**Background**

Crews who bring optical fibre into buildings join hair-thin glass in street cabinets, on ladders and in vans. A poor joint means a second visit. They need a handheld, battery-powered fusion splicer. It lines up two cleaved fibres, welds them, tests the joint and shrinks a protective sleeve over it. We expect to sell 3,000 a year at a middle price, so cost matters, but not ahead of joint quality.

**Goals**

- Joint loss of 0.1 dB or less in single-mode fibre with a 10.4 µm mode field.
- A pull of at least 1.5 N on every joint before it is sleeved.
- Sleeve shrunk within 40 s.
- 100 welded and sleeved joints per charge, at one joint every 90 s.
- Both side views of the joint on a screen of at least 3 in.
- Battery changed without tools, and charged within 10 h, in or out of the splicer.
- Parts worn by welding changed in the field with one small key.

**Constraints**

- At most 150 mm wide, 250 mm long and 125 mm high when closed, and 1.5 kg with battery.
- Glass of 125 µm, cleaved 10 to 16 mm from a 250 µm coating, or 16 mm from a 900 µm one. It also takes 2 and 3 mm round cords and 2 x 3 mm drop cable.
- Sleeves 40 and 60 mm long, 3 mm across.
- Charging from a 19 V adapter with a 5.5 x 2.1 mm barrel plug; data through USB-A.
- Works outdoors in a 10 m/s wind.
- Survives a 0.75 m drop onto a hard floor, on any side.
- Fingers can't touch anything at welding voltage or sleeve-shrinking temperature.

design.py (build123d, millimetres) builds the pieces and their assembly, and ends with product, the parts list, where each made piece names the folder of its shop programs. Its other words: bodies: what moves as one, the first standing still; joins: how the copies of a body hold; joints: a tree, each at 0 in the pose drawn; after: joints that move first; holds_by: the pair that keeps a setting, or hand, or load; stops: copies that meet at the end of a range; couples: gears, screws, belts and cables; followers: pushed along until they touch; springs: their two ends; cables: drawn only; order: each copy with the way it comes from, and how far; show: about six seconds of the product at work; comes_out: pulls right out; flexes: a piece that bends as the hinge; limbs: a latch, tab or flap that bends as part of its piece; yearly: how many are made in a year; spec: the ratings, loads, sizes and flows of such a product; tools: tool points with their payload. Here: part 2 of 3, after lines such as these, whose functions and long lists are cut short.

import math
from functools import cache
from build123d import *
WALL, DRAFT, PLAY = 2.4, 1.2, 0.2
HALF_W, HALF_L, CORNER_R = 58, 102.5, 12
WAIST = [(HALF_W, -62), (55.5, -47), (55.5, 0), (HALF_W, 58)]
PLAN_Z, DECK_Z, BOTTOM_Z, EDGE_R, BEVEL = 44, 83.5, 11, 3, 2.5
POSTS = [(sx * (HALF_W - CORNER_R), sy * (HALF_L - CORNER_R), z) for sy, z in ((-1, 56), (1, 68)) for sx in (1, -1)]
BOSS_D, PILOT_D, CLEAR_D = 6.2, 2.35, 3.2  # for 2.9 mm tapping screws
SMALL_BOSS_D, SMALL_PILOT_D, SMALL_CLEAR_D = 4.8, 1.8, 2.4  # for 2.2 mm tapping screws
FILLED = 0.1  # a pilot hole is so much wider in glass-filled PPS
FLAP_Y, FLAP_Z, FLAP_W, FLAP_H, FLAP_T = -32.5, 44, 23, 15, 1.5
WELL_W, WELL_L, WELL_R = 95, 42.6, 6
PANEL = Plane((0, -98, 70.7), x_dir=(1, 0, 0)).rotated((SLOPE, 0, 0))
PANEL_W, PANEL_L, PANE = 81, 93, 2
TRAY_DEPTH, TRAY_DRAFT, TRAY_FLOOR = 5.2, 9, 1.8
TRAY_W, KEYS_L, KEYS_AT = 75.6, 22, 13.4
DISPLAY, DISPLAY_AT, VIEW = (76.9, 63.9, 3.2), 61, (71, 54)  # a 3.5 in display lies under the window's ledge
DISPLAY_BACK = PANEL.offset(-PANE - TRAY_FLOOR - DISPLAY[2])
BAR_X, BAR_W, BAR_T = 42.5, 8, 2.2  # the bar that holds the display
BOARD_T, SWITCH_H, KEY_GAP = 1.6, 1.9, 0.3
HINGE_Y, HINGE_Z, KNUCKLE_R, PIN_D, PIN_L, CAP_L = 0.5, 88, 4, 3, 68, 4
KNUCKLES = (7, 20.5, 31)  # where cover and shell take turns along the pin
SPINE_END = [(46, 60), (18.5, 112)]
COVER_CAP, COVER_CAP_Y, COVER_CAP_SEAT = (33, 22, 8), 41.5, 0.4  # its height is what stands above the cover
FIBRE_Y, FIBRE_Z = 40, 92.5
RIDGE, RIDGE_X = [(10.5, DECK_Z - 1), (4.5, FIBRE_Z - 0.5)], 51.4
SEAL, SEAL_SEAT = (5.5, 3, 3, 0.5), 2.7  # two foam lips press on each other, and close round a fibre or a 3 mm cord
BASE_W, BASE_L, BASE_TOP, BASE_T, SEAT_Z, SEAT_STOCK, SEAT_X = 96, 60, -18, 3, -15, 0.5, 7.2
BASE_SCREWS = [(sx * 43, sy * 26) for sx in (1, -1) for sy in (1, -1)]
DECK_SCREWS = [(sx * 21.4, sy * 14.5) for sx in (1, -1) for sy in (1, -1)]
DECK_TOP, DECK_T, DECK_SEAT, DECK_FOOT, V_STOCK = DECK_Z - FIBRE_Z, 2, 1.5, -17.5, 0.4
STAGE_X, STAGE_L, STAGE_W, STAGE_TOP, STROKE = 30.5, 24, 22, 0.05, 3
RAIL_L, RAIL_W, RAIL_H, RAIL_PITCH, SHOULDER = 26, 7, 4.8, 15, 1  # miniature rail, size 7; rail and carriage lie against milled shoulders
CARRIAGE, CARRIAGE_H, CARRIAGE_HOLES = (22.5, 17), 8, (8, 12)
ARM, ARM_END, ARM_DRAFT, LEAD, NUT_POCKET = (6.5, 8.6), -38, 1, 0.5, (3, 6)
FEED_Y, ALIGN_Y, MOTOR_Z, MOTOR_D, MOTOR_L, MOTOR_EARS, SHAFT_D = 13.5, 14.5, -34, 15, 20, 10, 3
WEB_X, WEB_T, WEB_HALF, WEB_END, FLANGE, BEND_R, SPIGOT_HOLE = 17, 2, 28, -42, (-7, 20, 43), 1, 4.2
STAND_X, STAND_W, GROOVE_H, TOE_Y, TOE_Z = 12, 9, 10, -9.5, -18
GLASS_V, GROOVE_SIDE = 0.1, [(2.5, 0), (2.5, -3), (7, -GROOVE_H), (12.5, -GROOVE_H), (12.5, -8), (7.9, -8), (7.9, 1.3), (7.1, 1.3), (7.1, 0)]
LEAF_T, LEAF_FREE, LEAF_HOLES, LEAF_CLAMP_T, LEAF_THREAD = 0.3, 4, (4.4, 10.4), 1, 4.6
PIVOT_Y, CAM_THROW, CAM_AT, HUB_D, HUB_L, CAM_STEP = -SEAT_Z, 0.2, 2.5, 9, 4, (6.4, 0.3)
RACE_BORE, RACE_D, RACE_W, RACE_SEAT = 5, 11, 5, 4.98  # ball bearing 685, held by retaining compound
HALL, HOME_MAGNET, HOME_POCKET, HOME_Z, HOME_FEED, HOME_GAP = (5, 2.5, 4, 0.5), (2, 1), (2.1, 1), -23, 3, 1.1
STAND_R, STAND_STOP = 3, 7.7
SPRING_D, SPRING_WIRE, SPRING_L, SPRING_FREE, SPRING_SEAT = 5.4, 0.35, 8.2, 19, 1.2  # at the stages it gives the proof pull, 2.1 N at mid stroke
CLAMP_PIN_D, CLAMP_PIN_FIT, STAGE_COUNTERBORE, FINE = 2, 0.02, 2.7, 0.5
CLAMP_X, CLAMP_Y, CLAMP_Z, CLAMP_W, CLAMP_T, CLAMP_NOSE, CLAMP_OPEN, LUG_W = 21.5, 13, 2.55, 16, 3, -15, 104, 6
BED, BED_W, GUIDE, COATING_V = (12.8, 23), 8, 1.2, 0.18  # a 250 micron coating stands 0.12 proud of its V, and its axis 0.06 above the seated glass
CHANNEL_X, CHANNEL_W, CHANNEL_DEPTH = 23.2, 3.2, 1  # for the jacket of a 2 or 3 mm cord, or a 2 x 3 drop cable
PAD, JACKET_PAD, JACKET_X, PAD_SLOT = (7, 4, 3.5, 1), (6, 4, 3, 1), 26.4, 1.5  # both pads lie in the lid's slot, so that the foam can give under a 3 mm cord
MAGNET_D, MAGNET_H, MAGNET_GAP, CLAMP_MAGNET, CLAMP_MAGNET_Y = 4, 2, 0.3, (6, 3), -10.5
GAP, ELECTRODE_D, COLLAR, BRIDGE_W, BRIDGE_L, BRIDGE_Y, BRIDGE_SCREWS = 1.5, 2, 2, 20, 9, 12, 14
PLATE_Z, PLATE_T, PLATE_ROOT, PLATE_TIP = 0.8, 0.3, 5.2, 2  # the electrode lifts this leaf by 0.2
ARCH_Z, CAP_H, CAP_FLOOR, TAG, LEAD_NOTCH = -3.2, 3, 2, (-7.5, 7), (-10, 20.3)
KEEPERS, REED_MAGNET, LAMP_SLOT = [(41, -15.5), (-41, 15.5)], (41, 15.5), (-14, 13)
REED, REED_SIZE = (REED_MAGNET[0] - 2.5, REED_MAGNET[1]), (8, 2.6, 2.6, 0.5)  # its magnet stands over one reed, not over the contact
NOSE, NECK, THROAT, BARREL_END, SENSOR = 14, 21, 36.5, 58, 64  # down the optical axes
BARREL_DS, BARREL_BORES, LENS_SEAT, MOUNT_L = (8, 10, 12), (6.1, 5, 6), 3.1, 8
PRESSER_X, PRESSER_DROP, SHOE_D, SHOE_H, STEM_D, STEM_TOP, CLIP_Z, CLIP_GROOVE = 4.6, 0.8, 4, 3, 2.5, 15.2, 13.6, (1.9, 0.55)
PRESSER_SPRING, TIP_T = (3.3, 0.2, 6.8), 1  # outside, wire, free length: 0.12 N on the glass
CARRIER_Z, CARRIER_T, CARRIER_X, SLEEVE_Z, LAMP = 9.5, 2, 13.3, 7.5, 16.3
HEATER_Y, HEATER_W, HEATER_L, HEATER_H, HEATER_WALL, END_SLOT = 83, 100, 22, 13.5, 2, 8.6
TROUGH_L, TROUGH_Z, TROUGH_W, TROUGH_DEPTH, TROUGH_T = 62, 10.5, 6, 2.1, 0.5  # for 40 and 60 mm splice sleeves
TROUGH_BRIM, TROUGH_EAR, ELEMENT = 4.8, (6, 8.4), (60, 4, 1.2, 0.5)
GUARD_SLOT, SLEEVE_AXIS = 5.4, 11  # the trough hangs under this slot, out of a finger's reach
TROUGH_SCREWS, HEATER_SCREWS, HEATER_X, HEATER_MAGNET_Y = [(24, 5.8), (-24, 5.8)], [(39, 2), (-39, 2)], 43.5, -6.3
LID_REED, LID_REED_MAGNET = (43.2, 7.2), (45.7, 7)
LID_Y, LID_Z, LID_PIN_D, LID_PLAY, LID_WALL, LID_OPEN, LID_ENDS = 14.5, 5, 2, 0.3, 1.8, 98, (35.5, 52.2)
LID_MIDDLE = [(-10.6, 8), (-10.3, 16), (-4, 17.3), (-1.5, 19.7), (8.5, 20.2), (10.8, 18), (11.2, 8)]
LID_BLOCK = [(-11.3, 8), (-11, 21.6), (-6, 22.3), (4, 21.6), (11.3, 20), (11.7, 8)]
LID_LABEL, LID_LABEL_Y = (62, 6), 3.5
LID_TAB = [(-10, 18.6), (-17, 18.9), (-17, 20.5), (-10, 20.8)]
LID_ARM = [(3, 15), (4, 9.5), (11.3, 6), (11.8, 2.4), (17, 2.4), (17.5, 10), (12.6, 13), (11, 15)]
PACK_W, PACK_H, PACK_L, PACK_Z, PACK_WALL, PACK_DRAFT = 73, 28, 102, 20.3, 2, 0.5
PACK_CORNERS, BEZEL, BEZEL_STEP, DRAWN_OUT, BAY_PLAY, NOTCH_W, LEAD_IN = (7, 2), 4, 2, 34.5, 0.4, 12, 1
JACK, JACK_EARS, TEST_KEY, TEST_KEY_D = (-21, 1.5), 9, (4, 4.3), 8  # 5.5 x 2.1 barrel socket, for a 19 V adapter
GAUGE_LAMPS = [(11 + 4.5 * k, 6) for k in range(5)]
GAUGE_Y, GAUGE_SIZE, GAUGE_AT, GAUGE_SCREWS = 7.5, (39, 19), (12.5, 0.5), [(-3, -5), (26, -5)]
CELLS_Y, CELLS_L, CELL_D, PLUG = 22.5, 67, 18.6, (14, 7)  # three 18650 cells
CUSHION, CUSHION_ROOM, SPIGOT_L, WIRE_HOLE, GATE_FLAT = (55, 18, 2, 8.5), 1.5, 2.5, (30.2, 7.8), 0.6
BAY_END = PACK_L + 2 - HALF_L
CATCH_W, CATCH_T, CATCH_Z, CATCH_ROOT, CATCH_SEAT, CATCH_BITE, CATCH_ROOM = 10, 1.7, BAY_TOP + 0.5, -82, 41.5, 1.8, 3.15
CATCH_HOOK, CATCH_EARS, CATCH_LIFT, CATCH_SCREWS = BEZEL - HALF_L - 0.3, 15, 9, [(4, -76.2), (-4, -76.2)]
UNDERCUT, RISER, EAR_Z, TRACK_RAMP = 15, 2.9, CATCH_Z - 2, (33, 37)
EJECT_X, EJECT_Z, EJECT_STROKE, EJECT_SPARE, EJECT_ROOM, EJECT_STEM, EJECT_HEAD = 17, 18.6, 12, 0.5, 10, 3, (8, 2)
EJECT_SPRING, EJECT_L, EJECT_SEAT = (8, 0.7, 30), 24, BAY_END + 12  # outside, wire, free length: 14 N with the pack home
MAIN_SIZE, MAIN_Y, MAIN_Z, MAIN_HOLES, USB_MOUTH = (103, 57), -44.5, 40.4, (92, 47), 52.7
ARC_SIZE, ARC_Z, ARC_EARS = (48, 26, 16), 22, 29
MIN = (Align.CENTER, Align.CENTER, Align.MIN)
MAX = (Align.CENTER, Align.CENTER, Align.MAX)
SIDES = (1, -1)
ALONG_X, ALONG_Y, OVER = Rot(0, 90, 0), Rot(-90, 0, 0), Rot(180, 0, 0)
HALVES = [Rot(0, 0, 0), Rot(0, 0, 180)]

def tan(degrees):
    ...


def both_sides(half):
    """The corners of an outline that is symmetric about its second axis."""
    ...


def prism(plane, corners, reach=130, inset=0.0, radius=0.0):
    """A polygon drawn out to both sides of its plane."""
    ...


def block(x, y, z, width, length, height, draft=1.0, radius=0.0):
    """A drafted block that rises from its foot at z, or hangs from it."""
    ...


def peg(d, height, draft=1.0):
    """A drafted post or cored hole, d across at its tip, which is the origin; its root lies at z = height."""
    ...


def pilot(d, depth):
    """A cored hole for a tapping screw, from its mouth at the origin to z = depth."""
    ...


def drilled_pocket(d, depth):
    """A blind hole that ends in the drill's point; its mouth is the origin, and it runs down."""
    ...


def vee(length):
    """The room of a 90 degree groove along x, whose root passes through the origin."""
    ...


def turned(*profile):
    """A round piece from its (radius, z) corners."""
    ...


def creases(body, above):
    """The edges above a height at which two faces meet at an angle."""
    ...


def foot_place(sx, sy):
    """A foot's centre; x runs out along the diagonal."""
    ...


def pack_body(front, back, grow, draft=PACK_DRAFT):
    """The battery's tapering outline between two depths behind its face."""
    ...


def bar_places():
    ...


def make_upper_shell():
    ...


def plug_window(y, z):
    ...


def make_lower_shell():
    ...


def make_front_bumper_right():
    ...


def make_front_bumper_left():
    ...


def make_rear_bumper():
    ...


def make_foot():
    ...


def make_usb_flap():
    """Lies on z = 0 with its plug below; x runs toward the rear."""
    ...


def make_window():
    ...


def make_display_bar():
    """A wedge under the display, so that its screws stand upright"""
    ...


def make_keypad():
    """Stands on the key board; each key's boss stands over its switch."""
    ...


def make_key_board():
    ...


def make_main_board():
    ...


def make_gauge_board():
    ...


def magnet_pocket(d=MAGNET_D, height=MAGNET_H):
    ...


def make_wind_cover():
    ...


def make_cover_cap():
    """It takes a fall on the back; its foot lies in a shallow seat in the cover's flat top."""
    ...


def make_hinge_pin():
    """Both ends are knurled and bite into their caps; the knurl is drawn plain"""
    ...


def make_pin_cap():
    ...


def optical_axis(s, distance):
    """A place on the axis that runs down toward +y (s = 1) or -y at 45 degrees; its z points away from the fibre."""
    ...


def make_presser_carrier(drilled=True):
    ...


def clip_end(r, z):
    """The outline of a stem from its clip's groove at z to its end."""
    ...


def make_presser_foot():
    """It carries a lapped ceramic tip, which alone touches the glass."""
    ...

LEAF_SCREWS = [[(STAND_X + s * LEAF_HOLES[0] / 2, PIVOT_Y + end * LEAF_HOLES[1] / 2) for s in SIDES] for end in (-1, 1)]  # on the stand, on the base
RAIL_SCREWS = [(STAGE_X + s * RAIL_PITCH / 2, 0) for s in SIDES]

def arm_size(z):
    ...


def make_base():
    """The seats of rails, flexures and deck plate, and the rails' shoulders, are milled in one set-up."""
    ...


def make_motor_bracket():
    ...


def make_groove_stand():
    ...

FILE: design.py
def make_flexure():
    with BuildPart() as leaf:
        with BuildSketch():
            RectangleRounded(STAND_W, LEAF_HOLES[1] + 5, 0.5)
            with GridLocations(*LEAF_HOLES, 2, 2):
                Circle(0.9, mode=Mode.SUBTRACT)
        extrude(amount=LEAF_T)
    return leaf.part

def make_flexure_clamp():
    """It holds the leaf flat up to the edge of its free length."""
    with BuildPart() as clamp:
        with BuildSketch():
            RectangleRounded(STAND_W, LEAF_HOLES[1] - LEAF_FREE, 0.5)
            with GridLocations(LEAF_HOLES[0], 1, 2, 1):
                Circle(0.9, mode=Mode.SUBTRACT)
        extrude(amount=LEAF_CLAMP_T)
    return clamp.part


def cam_magnet_place():
    return Pos(CAM_THROW - HUB_D / 2, 0, HUB_L / 2) * Rot(0, -90, 0)


def make_cam():
    """An eccentric about z that carries a ball bearing, so that nothing rubs on the stand; its set screw bears on the flat of the motor's shaft."""
    hub, step, seat, shoulder = HUB_D / 2, CAM_STEP[0] / 2, RACE_SEAT / 2, HUB_L + CAM_STEP[1]
    with BuildPart() as cam:
        with Locations((CAM_THROW, 0)):
            add(turned((0, 0), (hub - 0.3, 0), (hub, 0.3), (hub, HUB_L), (step, HUB_L), (step, shoulder), (seat, shoulder), (seat, shoulder + RACE_W - 0.3), (seat - 0.3, shoulder + RACE_W), (0, shoulder + RACE_W)))
        Hole(SHAFT_D / 2 + 0.01)
        with Locations(Pos(0, 0, HUB_L / 2) * ALONG_X):
            Cylinder(1, HUB_D, align=MIN, mode=Mode.SUBTRACT)
        add(cam_magnet_place() * drilled_pocket(*HOME_POCKET), mode=Mode.SUBTRACT)
    return cam.part


def on_stage(s, x):
    """Where a distance from the splice lies on the right (s = 1) or left stage."""
    return s * (x - STAGE_X)


def arm_magnet_place(s):
    return Pos(0, -s * (FEED_Y + arm_size(HOME_Z)[1] / 2), HOME_Z) * Rot(90 * s, 0, 0)


def stage_casting(s):
    """A feed stage with the bed of its coating clamp; s = 1 has its fork at the front."""
    under, fork, clamp = SEAT_Z + CARRIAGE_H, -s * FEED_Y, on_stage(s, CLAMP_X)
    with BuildPart() as part:
        add(block(0, 0, under, STAGE_L, STAGE_W, STAGE_TOP - under, 1.5, 1.5))
        add(block(on_stage(s, sum(BED) / 2), 0, under, BED[1] - BED[0], BED_W, STAGE_TOP + GUIDE - under, 1.5, 1))
        add([block(0, 0, under, 13, 15, -SEAT_STOCK, 3, 1), block(0, s * (CARRIAGE[1] / 2 + 0.9), under, 13, 2.6, -SHOULDER, 3, 1)])
        add(block(0, fork + s, under, arm_size(under)[0], arm_size(under)[1] + 2, 3, 2))
        add(block(0, fork, under, *arm_size(under), ARM_END - under, ARM_DRAFT))
        add(Pos(clamp, CLAMP_MAGNET_Y, STAGE_TOP) * peg(CLAMP_MAGNET[0] + 2.6, under - STAGE_TOP, 1.5))
        add(block(clamp, CLAMP_Y - 0.3, under, LUG_W + 0.25, 6.4, CLAMP_Z + 2.5 - under, 1, 1))
        with Locations((0, fork, ARM_END)):  # takes a brass M3 nut by its flats
            add([block(0, 0, 0, *NUT_POCKET, MOTOR_Z - ARM_END + 3.4), block(0, 0, 0, 10, SHAFT_D + 0.7, MOTOR_Z - ARM_END + 1.8, 2)], mode=Mode.SUBTRACT)
        with Locations((clamp, CLAMP_MAGNET_Y, STAGE_TOP - CLAMP_MAGNET[1])):
            add(magnet_pocket(*CLAMP_MAGNET), mode=Mode.SUBTRACT)
        with Locations((0, 0, STAGE_TOP)), GridLocations(*CARRIAGE_HOLES, 2, 2):
            Hole(2, STAGE_COUNTERBORE)
    return part.part


def stage(s):
    """One V takes 250 and 900 micron coatings; it stands full height at both ends of the pad, to lead them in."""
    under, bed = SEAT_Z + CARRIAGE_H, on_stage(s, sum(BED) / 2)
    with BuildPart() as part:
        add(stage_casting(s))
        with Locations((0, 0, under)):
            Box(*CARRIAGE, SHOULDER, align=MAX, mode=Mode.SUBTRACT)
        with Locations((bed, 0, STAGE_TOP)):
            Box(BED[1] - BED[0] - 2 * GUIDE, BED_W, GUIDE, align=MIN, mode=Mode.SUBTRACT)
        add(Pos(bed, 0, STAGE_TOP - COATING_V) * vee(STAGE_L), mode=Mode.SUBTRACT)
        with BuildSketch(Plane((on_stage(s, CHANNEL_X + STAGE_L / 2), 0, STAGE_TOP))):
            RectangleRounded(STAGE_L, CHANNEL_W, 1.5)
        extrude(amount=-CHANNEL_DEPTH, mode=Mode.SUBTRACT)
        with Locations((0, 0, STAGE_TOP)), GridLocations(*CARRIAGE_HOLES, 2, 2):
            Hole(1.1, STAGE_TOP - under)
        with Locations(Pos(0, CLAMP_Y, CLAMP_Z) * ALONG_X):
            Hole((CLAMP_PIN_D - CLAMP_PIN_FIT) / 2)
        add(arm_magnet_place(s) * drilled_pocket(*HOME_POCKET), mode=Mode.SUBTRACT)
    return part.part


def make_right_stage():
    return stage(1)


def make_left_stage():
    return stage(-1)


def make_clamp_lid(drilled=True):
    """It lands on its pad, so that the magnets' whole pull goes to the fibre."""
    low = STAGE_TOP + PAD[2] - PAD_SLOT
    with BuildPart() as lid:
        with BuildSketch(Plane.YZ) as side:
            Polygon((CLAMP_NOSE, low), (CLAMP_Y, low), (CLAMP_Y, low + CLAMP_T), (CLAMP_NOSE, low + CLAMP_T), (CLAMP_NOSE - 4.5, low + 4.5), (CLAMP_NOSE - 5, low + 3), align=None)
            with Locations((CLAMP_Y, CLAMP_Z)):
                Circle(low + CLAMP_T - CLAMP_Z)
            with Locations((CLAMP_Y, CLAMP_Z)):
                Rectangle(4, 2.4, align=(Align.MIN, Align.CENTER))  # heel, the stop when open
        extrude(amount=CLAMP_W / 2, both=True)
        with Locations((0, CLAMP_Y, CLAMP_Z)):
            Box(LUG_W + PLAY, 9.6, 10, mode=Mode.SUBTRACT)
        add(block(0, 0, low, CLAMP_W + 2, PAD[1] + 0.5, PAD_SLOT, 2), mode=Mode.SUBTRACT)
        with Locations((0, CLAMP_MAGNET_Y, STAGE_TOP + MAGNET_GAP)):
            add(peg(CLAMP_MAGNET[0] + 2.2, PAD[2] - PAD_SLOT - MAGNET_GAP, 5))
            add(magnet_pocket(*CLAMP_MAGNET), mode=Mode.SUBTRACT)
        if drilled:
            with Locations(Pos(0, CLAMP_Y, CLAMP_Z) * ALONG_X):
                Hole(CLAMP_PIN_D / 2 + 0.05)
    return lid.part


def slab(width, length, thickness, radius):
    with BuildPart() as part:
        with BuildSketch():
            RectangleRounded(width, length, radius)
        extrude(amount=thickness)
    return part.part


def make_clamp_pad():
    return slab(*PAD)


def make_jacket_pad():
    return slab(*JACKET_PAD)


def make_seal():
    return slab(*SEAL)


def arch():
    """The room under both electrode bridges, through which the microscopes look."""
    under = DECK_TOP - DECK_T
    return block(0, 0, under, BRIDGE_W - 3.6, 2 * BRIDGE_Y + BRIDGE_L + 1.6, ARCH_Z - under, 3)

def make_deck_plate(stock=0.0):
    """The electrodes' V is milled in one pass, to its height above the legs."""
    under, top, apex = DECK_TOP - DECK_T, PLATE_Z + PLATE_T, ELECTRODE_D / math.sqrt(2)
    with BuildPart() as deck:
        with BuildSketch(Plane.XY.offset(under)):
            RectangleRounded(WELL_W - 1.6, WELL_L - 1.2, WELL_R)
            Rectangle(2 * STAGE_X, 9, mode=Mode.SUBTRACT)
            with Locations(HALVES):
                with Locations((STAGE_X, 0)):
                    RectangleRounded(CARRIAGE[0] + STROKE + 1.5, CARRIAGE[1] + 1.5, 1, mode=Mode.SUBTRACT)
                with Locations((STAGE_X, 1 - FEED_Y)):
                    RectangleRounded(ARM[0] + STROKE + 2, ARM[1] + 4, 1, mode=Mode.SUBTRACT)
                with Locations(LEAD_NOTCH):
                    SlotOverall(4, 3, rotation=90, mode=Mode.SUBTRACT)
        extrude(amount=DECK_T)
        with Locations(HALVES):
            add(block(0, BRIDGE_Y, DECK_TOP, BRIDGE_W + 0.3, BRIDGE_L + 0.3, top - DECK_TOP, 0.9, 1))
            with Locations((PLATE_TIP + 0.8, BRIDGE_Y, PLATE_Z)):  # the electrode plate's bed
                Box(BRIDGE_W, BRIDGE_L + 1, PLATE_T, align=(Align.MAX, Align.CENTER, Align.MIN), mode=Mode.SUBTRACT)
            with Locations([(s * BRIDGE_SCREWS / 2, BRIDGE_Y, top) for s in SIDES]):
                Hole(1.5, top - ARCH_Z)
            with Locations((STAND_X, TOE_Y, under - STAND_STOP)):  # guides the stand's spring, and stops the stand in a knock
                add(peg(SPRING_D - 2, STAND_STOP))
        add(arch(), mode=Mode.SUBTRACT)
        with Locations(HALVES):  # the electrode's collar lies between bridge and post, and so sets the gap
            add(block(0, BRIDGE_Y + BRIDGE_L / 2 + COLLAR + 1, DECK_TOP, 5, 2.1, -DECK_TOP))
        add(Pos(0, 0, stock - apex) * Rot(0, 0, 90) * vee(2 * BRIDGE_Y + BRIDGE_L + COLLAR), mode=Mode.SUBTRACT)
        with Locations([(x, y, DECK_FOOT) for x, y in DECK_SCREWS]):
            add(peg(6.8, under - DECK_FOOT))
            add(Pos(0, 0, DECK_SEAT) * peg(4.3, 9), mode=Mode.SUBTRACT)
            Cylinder(1.1, DECK_SEAT, align=MIN, mode=Mode.SUBTRACT)
        with Locations([(x, y, DECK_TOP - MAGNET_H) for x, y in KEEPERS]):
            Cylinder(BOSS_D / 2, 1.2, align=MAX)
            add(magnet_pocket(), mode=Mode.SUBTRACT)
    return deck.part


def make_electrode_plate():
    """A leaf that presses the electrode into its V with about 11 N, and takes the arc's lead on its tag; drawn unbent"""
    heel = BRIDGE_W / 2 - 0.5
    with BuildPart() as plate:
        with BuildSketch():
            with Locations(((PLATE_TIP - heel) / 2, 0)):
                RectangleRounded(PLATE_TIP + heel, BRIDGE_L - 3, 1)
            with Locations((TAG[0], TAG[1] / 2 + 0.8)):
                RectangleRounded(3.4, TAG[1] + 1.6, 1)
            with Locations(TAG):
                Circle(0.6, mode=Mode.SUBTRACT)
            with Locations((-BRIDGE_SCREWS / 2, 0)):
                Circle(1.1, mode=Mode.SUBTRACT)
        extrude(amount=PLATE_T)
    return plate.part


def leaf_room():
    return block(0, 0, 0, 2 * PLATE_ROOT, BRIDGE_L + 2, 0.6, 5)


def make_electrode_cap():
    with BuildPart() as cap:
        add(block(0, 0, 0, BRIDGE_W + 0.4, BRIDGE_L, CAP_H, 3, 1.5))
        with Locations((0, 0, CAP_H)), GridLocations(BRIDGE_SCREWS, 1, 2, 1):
            CounterBoreHole(1.1, 2.1, CAP_H - CAP_FLOOR)
        add(leaf_room(), mode=Mode.SUBTRACT)
    return cap.part


def make_barrel():
    """z runs from the fibre; M10 x 0.5 focuses it in the base, M12 x 0.5 takes the camera."""
    nose, focus, mount, seat, stop, tube = (d / 2 for d in (*BARREL_DS, *BARREL_BORES))
    return turned((seat, NOSE), (nose - 0.4, NOSE), (nose, NOSE + 0.4), (nose, NECK), (focus - 0.4, NECK), (focus, NECK + 0.4), (focus, THROAT - 1.5), (focus - 0.5, THROAT - 1.5), (focus - 0.5, THROAT),
                  (mount, THROAT), (mount, BARREL_END - 0.4), (mount - 0.4, BARREL_END), (tube, BARREL_END), (tube, NECK + 1), (stop, NECK + 1), (stop, NOSE + LENS_SEAT), (seat, NOSE + LENS_SEAT))


# ---------------------------------------------------------------- sleeve heater
def heater_hull(inset=0.0):
    return block(0, 0, -inset, HEATER_W - 2 * inset, HEATER_L - 2 * inset, HEATER_H, 1, 2.6 - inset)


def lid_bore(d, length=130):
    return Pos(0, LID_Y, LID_Z) * ALONG_X * Cylinder(d / 2, length, mode=Mode.PRIVATE)


def fibre_ways():
    """The channels from both ends of the trough, in which the lower seals lie."""
    return [block(s * (HEATER_X - 4.3), 0.9, HEATER_H, 17.4, 6.2, SLEEVE_AXIS - SEAL_SEAT - HEATER_H, 3) for s in SIDES]


def make_heater_body(drilled=True):
    under = HEATER_H - HEATER_WALL
    with BuildPart() as body:
        add(heater_hull())
        for s in SIDES:
            add(block(s * (HEATER_W / 2 - 2), LID_Y - 2, 0, 4, 10.4, LID_Z + 3, 1))
            add(block(s * (HEATER_W / 2 - 0.8), LID_Y + 1.3, 0, 6, 7.6, 1.5, 1))  # stops the open lid
        add(heater_hull(HEATER_WALL), mode=Mode.SUBTRACT)
        if drilled:
            add(lid_bore(LID_PIN_D + 0.05), mode=Mode.SUBTRACT)
        for s in SIDES:
            add([block(s * (HEATER_X - 3.2), 0.9, under, 17, 9.2, -4.5), block(s * (HEATER_X + 0.5), HEATER_MAGNET_Y + 0.3, under, 9.6, 8, -2.4)])
        with Locations(HEATER_SCREWS):
            add(peg(BOSS_D, under))
            add(pilot(PILOT_D + FILLED, 7.7), mode=Mode.SUBTRACT)
        with Locations([(x, y, TROUGH_Z + TROUGH_T) for x, y in TROUGH_SCREWS]):
            add([peg(SMALL_BOSS_D, 1), Pos(0, 0, 5.6) * peg(SMALL_BOSS_D + 0.3, -4)])
            add(pilot(SMALL_PILOT_D + FILLED, 4.6), mode=Mode.SUBTRACT)
        with Locations([(s * HEATER_X, HEATER_MAGNET_Y, HEATER_H - CLAMP_MAGNET[1]) for s in SIDES]):
            add(magnet_pocket(*CLAMP_MAGNET), mode=Mode.SUBTRACT)
        add(fibre_ways(), mode=Mode.SUBTRACT)
        with Locations((0, 0, HEATER_H)):
            Box(TROUGH_L + 1, GUARD_SLOT, 2 * HEATER_WALL, mode=Mode.SUBTRACT)
            with GridLocations(HEATER_W, 1, 2, 1):
                Box(5, END_SLOT, 6.4, mode=Mode.SUBTRACT)
                add(block(0, 0, 0, 1.6, END_SLOT + 0.5, 1 - HEATER_H), mode=Mode.SUBTRACT)
    return body.part


def trough_ears(shift=0.0):
    (width, reach), holes = TROUGH_EAR, [(x, y + shift) for x, y in TROUGH_SCREWS]
    with BuildSketch() as ears:
        with Locations([(x, TROUGH_BRIM + shift) for x, _ in holes]):
            Rectangle(width, reach - TROUGH_BRIM, align=(Align.CENTER, Align.MIN))
        fillet(ears.vertices().group_by(Axis.Y)[-1], 1.5)
        with Locations(holes):
            Circle(SMALL_CLEAR_D / 2, mode=Mode.SUBTRACT)
    return ears.sketch


def make_trough():
    """Thin, so that it is hot in half a minute."""
    half, low, t = TROUGH_W / 2, -TROUGH_DEPTH, TROUGH_T
    under, over = [(half, low), (half, 0), (TROUGH_BRIM, 0)], [(TROUGH_BRIM, t), (half - t, t), (half - t, low + t)]
    with BuildPart() as trough:
        with BuildSketch(Plane.YZ) as hat:
            Polygon(*both_sides([*under, *over]), align=None)
            for bends, radius in (((under[1], over[2]), t), ((under[0], over[1]), 2 * t)):
                fillet([hat.vertices().sort_by_distance((s * y, z))[0] for y, z in bends for s in SIDES], radius)
        extrude(amount=TROUGH_L / 2, both=True)
        extrude(trough_ears(), amount=t)
    return trough.part


def lid_span(inset=0.0):
    """The room across the heater that the lid's two end blocks take."""
    inner, outer = LID_ENDS
    end = prism(Plane.XZ, [(inner - 0.4 + inset, 0), (outer + 0.2 - inset, 0), (outer - 0.2 - inset, 24), (inner + 0.4 + inset, 24)], 30)
    return end + end.mirror(Plane.YZ)


def lid_hull(inset=0.0):
    with BuildPart() as hull:
        add(prism(Plane.YZ, LID_BLOCK, 60, inset, 2.2) & lid_span(inset))
        if not inset:
            fillet([e for e in creases(hull.part, 9) if abs(e.center().X) > HEATER_X + 5], 1.2)
        add(prism(Plane.YZ, LID_MIDDLE, LID_ENDS[0] + 3, inset, 2.2))
    return hull.part


def make_heater_lid():
    with BuildPart() as lid:
        add([lid_hull(), prism(Plane.YZ, LID_TAB, 60, radius=0.6) & lid_span(0.2)])
        add(lid_hull(LID_WALL), mode=Mode.SUBTRACT)
        split(bisect_by=Plane.XY.offset(HEATER_H))
        add(prism(Plane.YZ, LID_ARM, 60, radius=1.5) & (lid_span() - lid_span(LID_WALL) - Box(2 * HEATER_X, 80, 80, mode=Mode.PRIVATE)))
        add(lid_bore(LID_PIN_D + LID_PLAY), mode=Mode.SUBTRACT)
        add(Pos(0, LID_LABEL_Y, 20.4) * Rot(3, 0, 0) * block(0, 0, 0, *LID_LABEL, -0.7, 10, 1), mode=Mode.SUBTRACT)
        for s in SIDES:
            add(block(s * HEATER_X, 0, 21, SEAL[0], 2.2, SLEEVE_AXIS + SEAL_SEAT - 21))
        for (x, y), (d, height) in [*(((s * HEATER_X, HEATER_MAGNET_Y), CLAMP_MAGNET) for s in SIDES), (LID_REED_MAGNET, (MAGNET_D, MAGNET_H))]:
            place = Pos(x, y, HEATER_H + MAGNET_GAP)
            add(place * peg(d + 2.2, 9) & lid_hull(LID_WALL / 2))
            add([place * magnet_pocket(d, height), place * Pos(0, 0, 5.2) * peg(d - 1.6, -5)], mode=Mode.SUBTRACT)
    return lid.part


# ---------------------------------------------------------------- battery
def pack_strip(width, start):
    """The room of a strip that runs to the rear end of the pack's top, and widens on its way."""
    return prism(Plane.XY.offset(PACK_H / 2), both_sides([(width / 2, start), (width / 2 + 1, PACK_L + 1)]), 4)


def cell_socket(y, depth, grow=0.0, draft=-1.5):
    """The outline of the cell block, drawn out from its seat at y toward the front (depth > 0) or the rear."""
    width, height = (size + 2 * (PLAY + grow) for size in (3 * CELL_D, CELL_D))
    return Pos(0, y) * Rot(90, 0, 0) * block(0, 0, 0, width, height, depth, draft, height / 2 - 0.5)


def pack_room():
    """The inside of the case; its wall is thicker under the catch's track, and crossed ribs seat the cells' rear end."""
    rear = PACK_L - PACK_WALL
    room, lower = (pack_body(BEZEL - 1, rear, -PACK_WALL - more) for more in (0, 0.8))
    ribs = [Pos(s * x, rear) * Rot(90, 0, 0) * block(0, 0, 0, *size, 17, 0.7) for s in SIDES for x, size in ((CELL_D, (1.6, PACK_H)), (24, (26, 1.6)))]
    socket = cell_socket(CELLS_Y + CELLS_L + CUSHION_ROOM, 10)
    return room - (pack_strip(CATCH_W + 4, TRACK_RAMP[0] - 2) - lower) - [rib - socket for rib in ribs]


def make_battery_case():
    top, (start, end) = PACK_H / 2, TRACK_RAMP
    with BuildPart() as case:
        add(pack_body(BEZEL, PACK_L, 0))
        chamfer(case.edges().group_by(Axis.Y)[-1], LEAD_IN)
        add([pack_room(), plug_window(PACK_L, 0)], mode=Mode.SUBTRACT)
        add(prism(Plane.YZ, [(BEZEL, top - 0.2), (BEZEL, top - 3.2), (BEZEL + 3 * tan(UNDERCUT), top - 3.2)], NOTCH_W / 2), mode=Mode.SUBTRACT)  # the catch hooks under this edge
        with Locations([(s * 22, 7, top) for s in SIDES]):
            lands = Box(9.5, PACK_L, 6, align=(Align.CENTER, Align.MIN, Align.CENTER), mode=Mode.PRIVATE)
        ramp = prism(Plane.YZ, [(start, top), (2 * end - start, top - 2 * CATCH_BITE), (PACK_L + 1, top - 2 * CATCH_BITE), (PACK_L + 1, top)])
        track = pack_strip(CATCH_W + 1, start) & ramp  # the catch runs free in it, until the ramp lifts it
        for tool, depth in ((lands, 0.4), (track, CATCH_BITE - (end - BEZEL) * tan(PACK_DRAFT))):
            add((tool & pack_body(0, PACK_L + 1, 1)) - pack_body(0, PACK_L + 1, -depth), mode=Mode.SUBTRACT)
    return case.part


def stop_room():
    room = pack_body(BEZEL, CELLS_Y - CUSHION_ROOM - PACK_WALL, -3.5)
    return room & Pos(0, 0, GATE_FLAT) * room


def make_cell_stop():
    """It stands on the face's spigot, seats the cells' front end, and walls them off from socket and board"""
    rim, seat = BEZEL + SPIGOT_L, CELLS_Y - CUSHION_ROOM
    with BuildPart() as stop:
        add([pack_body(rim, seat, -PACK_WALL - 0.1), cell_socket(seat, -6, 1.5, 1)])
        add([stop_room(), cell_socket(seat, -7)], mode=Mode.SUBTRACT)
        split(bisect_by=Plane.XY.offset(PACK_WALL + GATE_FLAT - PACK_H / 2).rotated((PACK_DRAFT, 0, 0)))  # a flat for the gate; the corners locate the stop
        with Locations(Pos(WIRE_HOLE[0], seat, WIRE_HOLE[1]) * ALONG_Y):
            Hole(1.9, 2 * PACK_WALL)
    return stop.part


def make_ejector():
    """When the catch is lifted, it pushes the pack out far enough to be gripped; z runs back from its head"""
    head, thick = EJECT_HEAD
    return turned((0, -thick), (head / 2 - 0.5, -thick), (head / 2, 0.5 - thick), (head / 2, 0), (EJECT_STEM / 2, 0), *clip_end(EJECT_STEM / 2, EJECT_L + WALL))


def jack_screws():
    return [(JACK[0] + s * JACK_EARS, JACK[1]) for s in SIDES]


def make_battery_face():
    with BuildPart() as face:
        add([pack_body(0, BEZEL_STEP, -0.3, -1), pack_body(BEZEL_STEP, BEZEL, 0)])
        fillet(face.edges().group_by(Axis.Y)[0], 0.8)
        add(pack_body(BEZEL, BEZEL + SPIGOT_L, -PACK_WALL - 0.1))
        add([pack_body(PACK_WALL, BEZEL + 3, -3.4, -1), pack_body(-1, 0.3, -2.6)], mode=Mode.SUBTRACT)
        with Locations((0, 0, PACK_H / 2)):
            Box(NOTCH_W, 2 * BEZEL, 2 * (CATCH_BITE + PLAY), mode=Mode.SUBTRACT)
        with Locations([Pos(x, GAUGE_Y, z) * ALONG_Y for x, z in (*GAUGE_SCREWS, *jack_screws())]):
            add(peg(SMALL_BOSS_D, 1 - GAUGE_Y))
            add(pilot(SMALL_PILOT_D, 1.7 - GAUGE_Y), mode=Mode.SUBTRACT)
        with BuildSketch(Plane.XZ):
            with Locations(JACK):
                Circle(3.2)
            with Locations(TEST_KEY):
                Circle(TEST_KEY_D / 2 + PLAY)
            with Locations(GAUGE_LAMPS):
                Circle(1.1)
        extrude(amount=-PACK_WALL, mode=Mode.SUBTRACT)
    return face.part


def make_gauge_mat():
    """The test key and five light pipes in translucent rubber, on a rim that the gauge board holds against the battery's face."""
    middle = ((TEST_KEY[0] + GAUGE_LAMPS[-1][0]) / 2 - 1.2, TEST_KEY[1])
    with BuildPart() as mat:
        with BuildSketch(Plane.XZ.offset(-PACK_WALL)), Locations(middle):
            Rectangle(33, 11)
        extrude(amount=PACK_WALL - GAUGE_Y)
        with BuildSketch(Plane.XZ.offset(-PACK_WALL - 1)), Locations(middle):
            Rectangle(31, 9)
        extrude(amount=-GAUGE_Y, mode=Mode.SUBTRACT)
        for (x, z), d, proud in [(TEST_KEY, TEST_KEY_D, 0.2), *((place, 2, -0.3) for place in GAUGE_LAMPS)]:
            with Locations(Pos(x, -proud, z) * ALONG_Y):
                Cylinder(d / 2, PACK_WALL + proud, align=MIN)
                Cylinder(1, GAUGE_Y - SWITCH_H - KEY_GAP + proud, align=MIN)
        fillet(mat.edges().group_by(Axis.Y)[0], 0.45)
    return mat.part


def make_cell_cushion():
    return slab(*CUSHION)


def catch_outline():
    """The pack lifts the barb by its ramp on the way in; the barb's back is undercut, so that a pull doesn't open it."""
    nose, edge, back = -HALF_L - 3, PACK_Z + PACK_H / 2 - 0.2, CATCH_ROOT + RISER
    tip = PACK_Z + PACK_H / 2 - CATCH_BITE
    barb = [(CATCH_HOOK - 3.3, CATCH_Z), (CATCH_HOOK - 3.2, tip + 2.4), (CATCH_HOOK - 0.8, tip), *((CATCH_HOOK + (edge - z) * tan(UNDERCUT), z) for z in (tip, EAR_Z)), (CATCH_HOOK, CATCH_Z)]
    return [(nose, CATCH_Z), *barb, (back, CATCH_Z), (back + 0.2, CATCH_SEAT + CATCH_T), (CATCH_ROOT + 0.2, CATCH_SEAT + CATCH_T), (CATCH_ROOT, CATCH_Z + CATCH_T), (nose, CATCH_Z + CATCH_T)]


def make_battery_catch():
    with BuildPart() as catch:
        add(prism(Plane.YZ, catch_outline(), CATCH_W / 2))
        with Locations((0, CATCH_HOOK - 0.2, EAR_Z)):  # ears, which hand a pull on the pack to the front wall
            Box(CATCH_EARS, 1.8, CATCH_Z + CATCH_T - EAR_Z, align=MIN)
        with BuildSketch(Plane.XY.offset(CATCH_SEAT)):
            with Locations((0, CATCH_SCREWS[0][1])):
                RectangleRounded(14, 6, 1)
            with Locations(CATCH_SCREWS):
                Circle(SMALL_CLEAR_D / 2, mode=Mode.SUBTRACT)
        extrude(amount=CATCH_T)
    return catch.part


# ---------------------------------------------------------------- bought parts
def screw(d, length, head_d, head_h):
    return turned((0, -length), (d / 2 - 0.2, -length), (d / 2, 0.3 - length), (d / 2, 0), (head_d / 2, 0), (head_d / 2, 0.6 * head_h), (0.36 * head_d, head_h), (0, head_h))


def rod(d, length, bore=0.0):
    return turned((bore / 2, 0), (d / 2, 0), (d / 2, length), (bore / 2, length))


def coil(d, wire, length):
    return rod(d, length, d - 2 * wire)


def make_lid_pin():
    return screw(LID_PIN_D, 6, 3.5, 1.2)


def make_lead_nut():
    with BuildPart() as nut:
        with BuildSketch():
            RegularPolygon(2.75, 6, major_radius=False)
            Circle(SHAFT_D / 2, mode=Mode.SUBTRACT)
        extrude(amount=2.4)
    return nut.part


def make_clip():
    with BuildPart() as clip:
        add(rod(4.5, 0.5, CLIP_GROOVE[0]))
        Box(3, 1.6, 1, align=(Align.MIN, Align.CENTER, Align.CENTER), mode=Mode.SUBTRACT)
    return clip.part


def make_motor():
    """A 15 mm geared stepper; its flange's face lies on z = 0."""
    with BuildPart() as motor:
        Cylinder(MOTOR_D / 2, MOTOR_L, align=MAX)
        Cylinder(2, WEB_T, align=MIN)
        with BuildSketch():
            SlotOverall(2 * MOTOR_EARS + 6, 6, rotation=90)
            with GridLocations(1, 2 * MOTOR_EARS, 1, 2):
                Circle(1.1, mode=Mode.SUBTRACT)
        extrude(amount=-1)
        Hole(SHAFT_D / 2 + 0.02, 4)
    return motor.part


def make_motor_shaft(length, flat):
    with BuildPart() as shaft:
        add(Pos(0, 0, -4) * rod(SHAFT_D, length + 4))
        if flat:
            with Locations((2, 0, 3)):
                Box(2, SHAFT_D, length, align=MIN, mode=Mode.SUBTRACT)
    return shaft.part

def rail_bar(length, play):
    w, n = RAIL_W / 2 + play, RAIL_W / 2 - 0.6 + play
    return prism(Plane.YZ, both_sides([(w, -play), (w, 2.2), (n, 2.8), (n, 3.3), (w, 3.8), (w, RAIL_H + play)]), length / 2)


def make_rail():
    with BuildPart() as rail:
        add(rail_bar(RAIL_L, 0))
        with GridLocations(RAIL_PITCH, 1, 2, 1):
            Hole(1.5)
    return rail.part


def make_carriage():
    with BuildPart() as carriage:
        with Locations((0, 0, CARRIAGE_H)):
            Box(13.5, CARRIAGE[1], CARRIAGE_H - 1.5, align=MAX)
            with GridLocations(*CARRIAGE_HOLES, 2, 2):
                Hole(1, 2.5)
        with Locations((0, 0, 1.5)):
            with GridLocations(18, 1, 2, 1):
                Box(4.5, CARRIAGE[1] - 0.5, 6.2, align=MIN)
        add(rail_bar(CARRIAGE[0], 0.05), mode=Mode.SUBTRACT)
    return carriage.part


def make_v_groove():
    """Takes 125 micron glass in a 90 degree groove along x; two cheeks behind the presser lead the glass in."""
    with BuildPart() as groove:
        add(prism(Plane.XZ, GROOVE_SIDE, 3.5))
        add(Pos(0, 0, -GLASS_V) * vee(40), mode=Mode.SUBTRACT)
    return groove.part


def make_electrode():
    r, collar = ELECTRODE_D / 2, BRIDGE_Y + BRIDGE_L / 2
    return turned((0, GAP / 2), (r, GAP / 2 + 3.7), (r, collar), (1.75, collar), (1.75, collar + COLLAR), (0, collar + COLLAR))


def make_lens():
    """Its flat side looks at the fibre."""
    with BuildPart() as lens:
        with BuildSketch(Plane.XZ):
            with BuildLine():
                Polyline((0, 3.7), (0, 0), (3, 0), (3, 2.8))
                RadiusArc((3, 2.8), (0, 3.7), -5.5)
            make_face()
        revolve(axis=Axis.Z)
    return lens.part


def make_camera():
    """The sensor lies on z = 0 and looks down through its M12 x 0.5 holder."""
    with BuildPart() as camera:
        Box(20, 20, BOARD_T, align=MIN)
        Box(14, 14, 4, align=MAX)
        Cylinder(7, 12, align=MAX)
        add(turned((0, 0), (4, 0), (4, BARREL_END - SENSOR), (6, BARREL_END - SENSOR), (6, -12), (0, -12)), mode=Mode.SUBTRACT)
    return camera.part


def make_lamp():
    with BuildPart() as lamp:
        add(turned((0, 0), (1.9, 0), (1.9, 1), (1.5, 1), (1.5, 3.7), (1, 4.8), (0, 5.16)))
        Box(3, 0.5, 4, align=MAX)
    return lamp.part


def make_arc_module():
    with BuildPart() as module:
        add(slab(*ARC_SIZE, 2))
        add(slab(2 * ARC_EARS + 8, 10, 2, 2))
        with GridLocations(2 * ARC_EARS, 1, 2, 1):
            Hole(CLEAR_D / 2)
    return module.part


def make_cells():
    with BuildPart() as cells:
        with BuildSketch(Plane.XZ):
            with GridLocations(CELL_D, 1, 3, 1):
                Circle(CELL_D / 2)
            Rectangle(2 * CELL_D, CELL_D - 6)
        extrude(amount=-CELLS_L)
    return cells.part


def make_jack():
    """For a 5.5 x 2.1 plug; its ears lie on z = 0 and its mouth looks down."""
    with BuildPart() as jack:
        with Locations((0, 0, PACK_WALL - GAUGE_Y)):
            Cylinder(4.8, 13, align=MIN)
            Cylinder(3, 9.5, align=MIN, mode=Mode.SUBTRACT)
            Cylinder(1, 9.5, align=MIN)
        with BuildSketch():
            SlotOverall(2 * JACK_EARS + 6, 6)
            Circle(3, mode=Mode.SUBTRACT)
            with GridLocations(2 * JACK_EARS, 1, 2, 1):
                Circle(SMALL_CLEAR_D / 2, mode=Mode.SUBTRACT)
        extrude(amount=BOARD_T)
    return jack.part


def blade_connector(wall, blades):
    """Snaps into a window; its mating face lies on z = 0 and looks up."""
    w = PLUG[0] / 2 - 0.05
    with BuildPart() as part:
        add(prism(Plane.XZ, both_sides([(w, -7), (w + 0.45, -1.1 - wall), (w, -1.1 - wall), (w, -1), (w + 2, -1), (w + 2, 0)]), PLUG[1] / 2 - 0.05))
        with GridLocations(4, 1, 3, 1):
            if blades:
                Box(0.8, 3.5, 5, align=MIN)
            else:
                Box(0.8, 5.5, 5.5, align=MAX, mode=Mode.SUBTRACT)
    return part.part


# ---------------------------------------------------------------- places
SPLICE = Pos(0, FIBRE_Y, FIBRE_Z)
HANDS = [SPLICE * half for half in HALVES]
STAGES = [SPLICE * Pos(s * STAGE_X, 0, 0) for s in SIDES]
CLAMPS = [SPLICE * Pos(s * CLAMP_X, 0, 0) for s in SIDES]
FEEDS = [hand * Pos(WEB_X, -FEED_Y, MOTOR_Z) * ALONG_X for hand in HANDS]
ALIGNS = [hand * Pos(WEB_X + WEB_T, ALIGN_Y, MOTOR_Z) * Rot(0, -90, 0) for hand in HANDS]
CAMS = [place * Pos(0, 0, CAM_AT) for place in ALIGNS]
RACES = [place * Pos(CAM_THROW, 0, HUB_L + CAM_STEP[1]) for place in CAMS]
HOME_SENSORS = [
    *(hand * Pos(STAGE_X + HOME_FEED, -FEED_Y - arm_size(HOME_Z)[1] / 2 - HOME_GAP - HALL[1] / 2, BASE_TOP - BASE_T) * OVER for hand in HANDS),
    *(place * Pos(CAM_THROW - HUB_D / 2 - HOME_GAP - HALL[1] / 2, 0, WEB_T) * Rot(0, 0, 90) for place in ALIGNS),
]
HOME_MAGNETS = [*(stage * arm_magnet_place(s) for stage, s in zip(STAGES, SIDES)), *(cam * cam_magnet_place() for cam in CAMS)]
OPTICS = [SPLICE * optical_axis(s, 0) for s in SIDES]
LAMPS = [SPLICE * optical_axis(s, -LAMP - 1) for s in SIDES]
PRESSERS = [SPLICE * Pos(s * PRESSER_X, 0, 0) for s in SIDES]
HEATER = Pos(0, HEATER_Y, DECK_Z)
PACK = Pos(0, -HALF_L - DRAWN_OUT, PACK_Z)
TRAY = PANEL.location * Pos(0, 0, -PANE - TRAY_DEPTH)
SCREEN = DISPLAY_BACK.location * Pos(0, DISPLAY_AT)
EJECTOR = Pos(EJECT_X, EJECT_SEAT - EJECT_L, EJECT_Z) * ALONG_Y
MAIN = Pos(0, MAIN_Y, MAIN_Z)
GAUGE = PACK * Pos(GAUGE_AT[0], GAUGE_Y + BOARD_T, GAUGE_AT[1]) * Rot(90, 0, 0)
FLAP = Plane((WAIST[1][0], FLAP_Y, FLAP_Z), x_dir=(0, 1, 0), z_dir=(1, 0, tan(DRAFT))).location
REEDS = [SPLICE * Pos(*REED, DECK_TOP - DECK_T) * OVER, HEATER * Pos(*LID_REED, HEATER_H - HEATER_WALL) * OVER]
SEALS = [
    *(SPLICE * Pos(s * (RIDGE_X - 0.3), 0, z) * Rot(0, 0, 90) for z in (-SEAL_SEAT, SEAL_SEAT - SEAL[2]) for s in SIDES),
    *(HEATER * Pos(s * HEATER_X, 0, SLEEVE_AXIS + z) for z in (-SEAL_SEAT, SEAL_SEAT - SEAL[2]) for s in SIDES),
]
MAGNETS = [
    *(SPLICE * Pos(x, y, DECK_TOP + z) for z in (-MAGNET_H, MAGNET_GAP) for x, y in KEEPERS),
    SPLICE * Pos(*REED_MAGNET, DECK_TOP + MAGNET_GAP),
    HEATER * Pos(*LID_REED_MAGNET, HEATER_H + MAGNET_GAP),
]
CLAMP_MAGNETS = [
    *(clamp * Pos(0, CLAMP_MAGNET_Y, STAGE_TOP + z) for z in (-CLAMP_MAGNET[1], MAGNET_GAP) for clamp in CLAMPS),
    *(HEATER * Pos(s * HEATER_X, HEATER_MAGNET_Y, HEATER_H + z) for z in (-CLAMP_MAGNET[1], MAGNET_GAP) for s in SIDES),
]
CASE_SCREWS = [
    *(Pos(x, y, z - WALL) * OVER for x, y, z in POSTS),
    *(SPLICE * Pos(x, y, BASE_TOP - BASE_T) * OVER for x, y in BASE_SCREWS),
    *(MAIN * place * Pos(0, 0, BOARD_T) for place in GridLocations(*MAIN_HOLES, 2, 2)),
    *(Pos(s * ARC_EARS, FIBRE_Y, ARC_Z + 2) for s in SIDES),
    *(HEATER * Pos(x, y, -WALL) * OVER for x, y in HEATER_SCREWS),
]
SMALL_SCREWS = [
    *(Pos(x, y, CATCH_SEAT + CATCH_T) for x, y in CATCH_SCREWS),
    *(SPLICE * Pos(s * CARRIER_X, 0, CARRIER_Z) * OVER for s in SIDES),
    *(place * Pos(0, 0, -BAR_T) * OVER for place in bar_places()),
    *(PACK * Pos(x, GAUGE_Y + BOARD_T, z) * ALONG_Y for x, z in (*GAUGE_SCREWS, *jack_screws())),
]

if __name__ == "__main__":
    rear_bumper, foot, pin_cap, magnet, pad = make_rear_bumper(), make_foot(), make_pin_cap(), rod(MAGNET_D, MAGNET_H), make_clamp_pad()
    bracket, motor, cam, stand, flexure, lid = make_motor_bracket(), make_motor(), make_cam(), make_groove_stand(), make_flexure(), make_clamp_lid()
    spring = coil(SPRING_D, SPRING_WIRE, SPRING_L)
    case_screw, small_screw, leaf_screw, stage_screw = screw(2.9, 9.5, 5.5, 2.4), screw(2.2, 6.5, 4.2, 1.8), screw(1.6, 5, 3.2, 1.3), screw(2, 6, 3.8, 2)
    assembly = Compound(children=[
        Pos() * make_lower_shell(),  # Lower shell-1
        Pos() * make_upper_shell(),  # Upper shell-1
        foot_place(1, -1) * make_front_bumper_right(),  # Front bumper right-1
        foot_place(-1, -1) * make_front_bumper_left(),  # Front bumper left-1
        *[foot_place(s, 1) * rear_bumper for s in SIDES],  # Rear bumper
        *[foot_place(s, 1) * foot for s in SIDES],  # Foot
        FLAP * make_usb_flap(),  # USB flap-1
        PANEL.location * Pos(0, 0, -PANE) * make_window(),  # Window-1
        SCREEN * slab(*DISPLAY, 0.5),  # Display-1
        Pos(SCREEN.position) * make_display_bar(),  # Display bar-1
        TRAY * Pos(0, KEYS_AT) * make_key_board(),  # Key board-1
        TRAY * Pos(0, 0, BOARD_T) * make_keypad(),  # Keypad-1
        MAIN * make_main_board(),  # Main board-1
        Pos(0, FIBRE_Y, ARC_Z) * make_arc_module(),  # Arc module-1
        Pos() * make_battery_catch(),  # Battery catch-1
        Pos(0, BAY_END - 1, PACK_Z) * Rot(90, 0, 0) * blade_connector(WALL, True),  # Bay connector-1
        EJECTOR * make_ejector(),  # Ejector-1
        EJECTOR * coil(*EJECT_SPRING[:2], EJECT_L),  # Ejector spring-1
        EJECTOR * Pos(0, 0, EJECT_L + WALL) * Rot(0, 0, 90) * make_clip(),  # Ejector clip-1
        Pos() * make_wind_cover(),  # Wind cover-1
        Pos(0, COVER_CAP_Y, SPINE_END[1][1] - COVER_CAP_SEAT) * make_cover_cap(),  # Cover cap-1
        Pos(-PIN_L / 2, HINGE_Y, HINGE_Z) * ALONG_X * make_hinge_pin(),  # Hinge pin-1
        *[Pos(s * (KNUCKLES[2] + PLAY), HINGE_Y, HINGE_Z) * Rot(0, 90 * s, 0) * pin_cap for s in SIDES],  # Pin cap
        SPLICE * make_presser_carrier(),  # Presser carrier-1
        *[place * make_presser_foot() for place in PRESSERS],  # Presser foot
        *[place * rod(SHOE_D, TIP_T) for place in PRESSERS],  # Presser tip
        *[place * Pos(0, 0, SHOE_H) * coil(*PRESSER_SPRING[:2], SLEEVE_Z - SHOE_H) for place in PRESSERS],  # Presser spring
        *[place * Pos(0, 0, CLIP_Z) * Rot(0, 0, 90) * make_clip() for place in PRESSERS],  # Presser clip
        *[place * make_lamp() for place in LAMPS],  # Lamp
        SPLICE * make_base(),  # Base-1
        SPLICE * make_deck_plate(),  # Deck plate-1
        *[place * slab(*REED_SIZE) for place in REEDS],  # Cover switch
        *[place * slab(*HALL) for place in HOME_SENSORS],  # Home sensor
        *[place * OVER * rod(*HOME_MAGNET) for place in HOME_MAGNETS],  # Home magnet
        *[stage * Pos(0, 0, SEAT_Z) * make_rail() for stage in STAGES],  # Rail
        *[stage * Pos(0, 0, SEAT_Z) * make_carriage() for stage in STAGES],  # Carriage
        STAGES[0] * make_right_stage(),  # Right stage-1
        STAGES[1] * make_left_stage(),  # Left stage-1
        *[place * lid for place in CLAMPS],  # Clamp lid
        *[place * Pos(-CLAMP_W / 2, CLAMP_Y, CLAMP_Z) * ALONG_X * rod(CLAMP_PIN_D, CLAMP_W) for place in CLAMPS],  # Clamp pin
        *[hand * Pos(sum(BED) / 2, 0, STAGE_TOP) * pad for hand in HANDS],  # Clamp pad
        *[hand * Pos(JACKET_X, 0, STAGE_TOP + PAD[2] - JACKET_PAD[2]) * make_jacket_pad() for hand in HANDS],  # Jacket pad
        *[place * make_seal() for place in SEALS],  # Seal
        *[hand * bracket for hand in HANDS],  # Motor bracket
        *[place * motor for place in FEEDS],  # Feed motor
        *[place * make_motor_shaft(22, False) for place in FEEDS],  # Lead screw
        *[place * Pos(0, 0, STAGE_X - WEB_X - NUT_POCKET[0] / 2 + 0.13) * make_lead_nut() for place in FEEDS],  # Lead nut
        *[place * Pos(0, 0, WEB_T) * spring for place in FEEDS],  # Return spring
        *[hand * Pos(STAND_X, TOE_Y, TOE_Z - SPRING_SEAT) * spring for hand in HANDS],  # Return spring
        *[place * motor for place in ALIGNS],  # Aligning motor
        *[place * make_motor_shaft(12, True) for place in ALIGNS],  # Aligning shaft
        *[place * cam for place in CAMS],  # Cam
        *[place * rod(6.9, RACE_W, RACE_BORE) for place in RACES],  # Inner ring
        *[place * rod(RACE_D, RACE_W, 7) for place in RACES],  # Outer ring
        *[place * Pos(4, 0, HUB_L / 2) * ALONG_X * turned((0, -3), (1, -3), (1, 0), (0, 0)) for place in CAMS],  # Set screw
        *[hand * stand for hand in HANDS],  # Groove stand
        *[hand * Pos(STAND_X, PIVOT_Y, SEAT_Z) * flexure for hand in HANDS],  # Flexure
        *[hand * Pos(STAND_X, row[0][1], SEAT_Z + LEAF_T) * make_flexure_clamp() for row in LEAF_SCREWS for hand in HANDS],  # Flexure clamp
        *[hand * make_v_groove() for hand in HANDS],  # V-groove
        *[hand * ALONG_Y * make_electrode() for hand in HANDS],  # Electrode
        *[hand * Pos(0, BRIDGE_Y, PLATE_Z) * make_electrode_plate() for hand in HANDS],  # Electrode plate
        *[hand * Pos(0, BRIDGE_Y, PLATE_Z + PLATE_T) * make_electrode_cap() for hand in HANDS],  # Electrode cap
        *[axis * make_barrel() for axis in OPTICS],  # Barrel
        *[axis * Pos(0, 0, NOSE) * make_lens() for axis in OPTICS],  # Lens
        *[axis * Pos(0, 0, SENSOR) * make_camera() for axis in OPTICS],  # Camera
        HEATER * make_heater_body(),  # Heater body-1

        HEATER * Pos(0, 0, TROUGH_Z) * make_trough(),  # Trough-1
        HEATER * Pos(0, 0, TROUGH_Z - TROUGH_DEPTH) * OVER * slab(*ELEMENT),  # Heating element-1

        HEATER * make_heater_lid(),  # Heater lid-1
        *[HEATER * Pos(s * (LID_ENDS[1] + 0.4), LID_Y, LID_Z) * Rot(0, 90 * s, 0) * make_lid_pin() for s in SIDES],  # Lid pin
        PACK * make_battery_case(),  # Battery case-1
        PACK * make_battery_face(),  # Battery face-1
        PACK * make_gauge_mat(),  # Gauge mat-1
        GAUGE * make_gauge_board(),  # Gauge board-1
        PACK * Pos(JACK[0], GAUGE_Y, JACK[1]) * ALONG_Y * make_jack(),  # Charging socket-1
        PACK * Pos(0, CELLS_Y) * make_cells(),  # Cells-1
        PACK * make_cell_stop(),  # Cell stop-1
        *[PACK * Pos(0, y) * ALONG_Y * make_cell_cushion() for y in (CELLS_Y - CUSHION[2], CELLS_Y + CELLS_L)],  # Cell cushion
        PACK * Pos(0, PACK_L + 1) * ALONG_Y * blade_connector(PACK_WALL, False),  # Pack connector-1
        *[place * magnet for place in MAGNETS],  # Magnet
        *[place * rod(*CLAMP_MAGNET) for place in CLAMP_MAGNETS],  # Clamp magnet
        *[place * case_screw for place in CASE_SCREWS],  # Case screw
        *[place * small_screw for place in SMALL_SCREWS],  # Small screw
        *[HEATER * Pos(x, y, TROUGH_Z) * OVER * screw(2.2, 4.5, 4.2, 1.8) for x, y in TROUGH_SCREWS],  # Trough screw
        *[hand * Pos(x, y, BASE_TOP - BASE_T - WEB_T) * OVER * screw(3, 12, 5.5, 3) for hand in HANDS for x, y in RAIL_SCREWS],  # Rail screw
        *[place * Pos(0, s * MOTOR_EARS, -1) * OVER * screw(2, 3, 4, 1.6) for place in (*FEEDS, *ALIGNS) for s in SIDES],  # Motor screw
        *[hand * Pos(x, y, SEAT_Z + LEAF_T + LEAF_CLAMP_T) * leaf_screw for row in LEAF_SCREWS for hand in HANDS for x, y in row],  # Flexure screw
        *[stage * Pos(0, 0, STAGE_TOP - STAGE_COUNTERBORE) * place * stage_screw for stage in STAGES for place in GridLocations(*CARRIAGE_HOLES, 2, 2)],  # Stage screw
        *[SPLICE * Pos(x, y, DECK_FOOT + DECK_SEAT) * screw(2, 4, 4, 1.6) for x, y in DECK_SCREWS],  # Deck screw
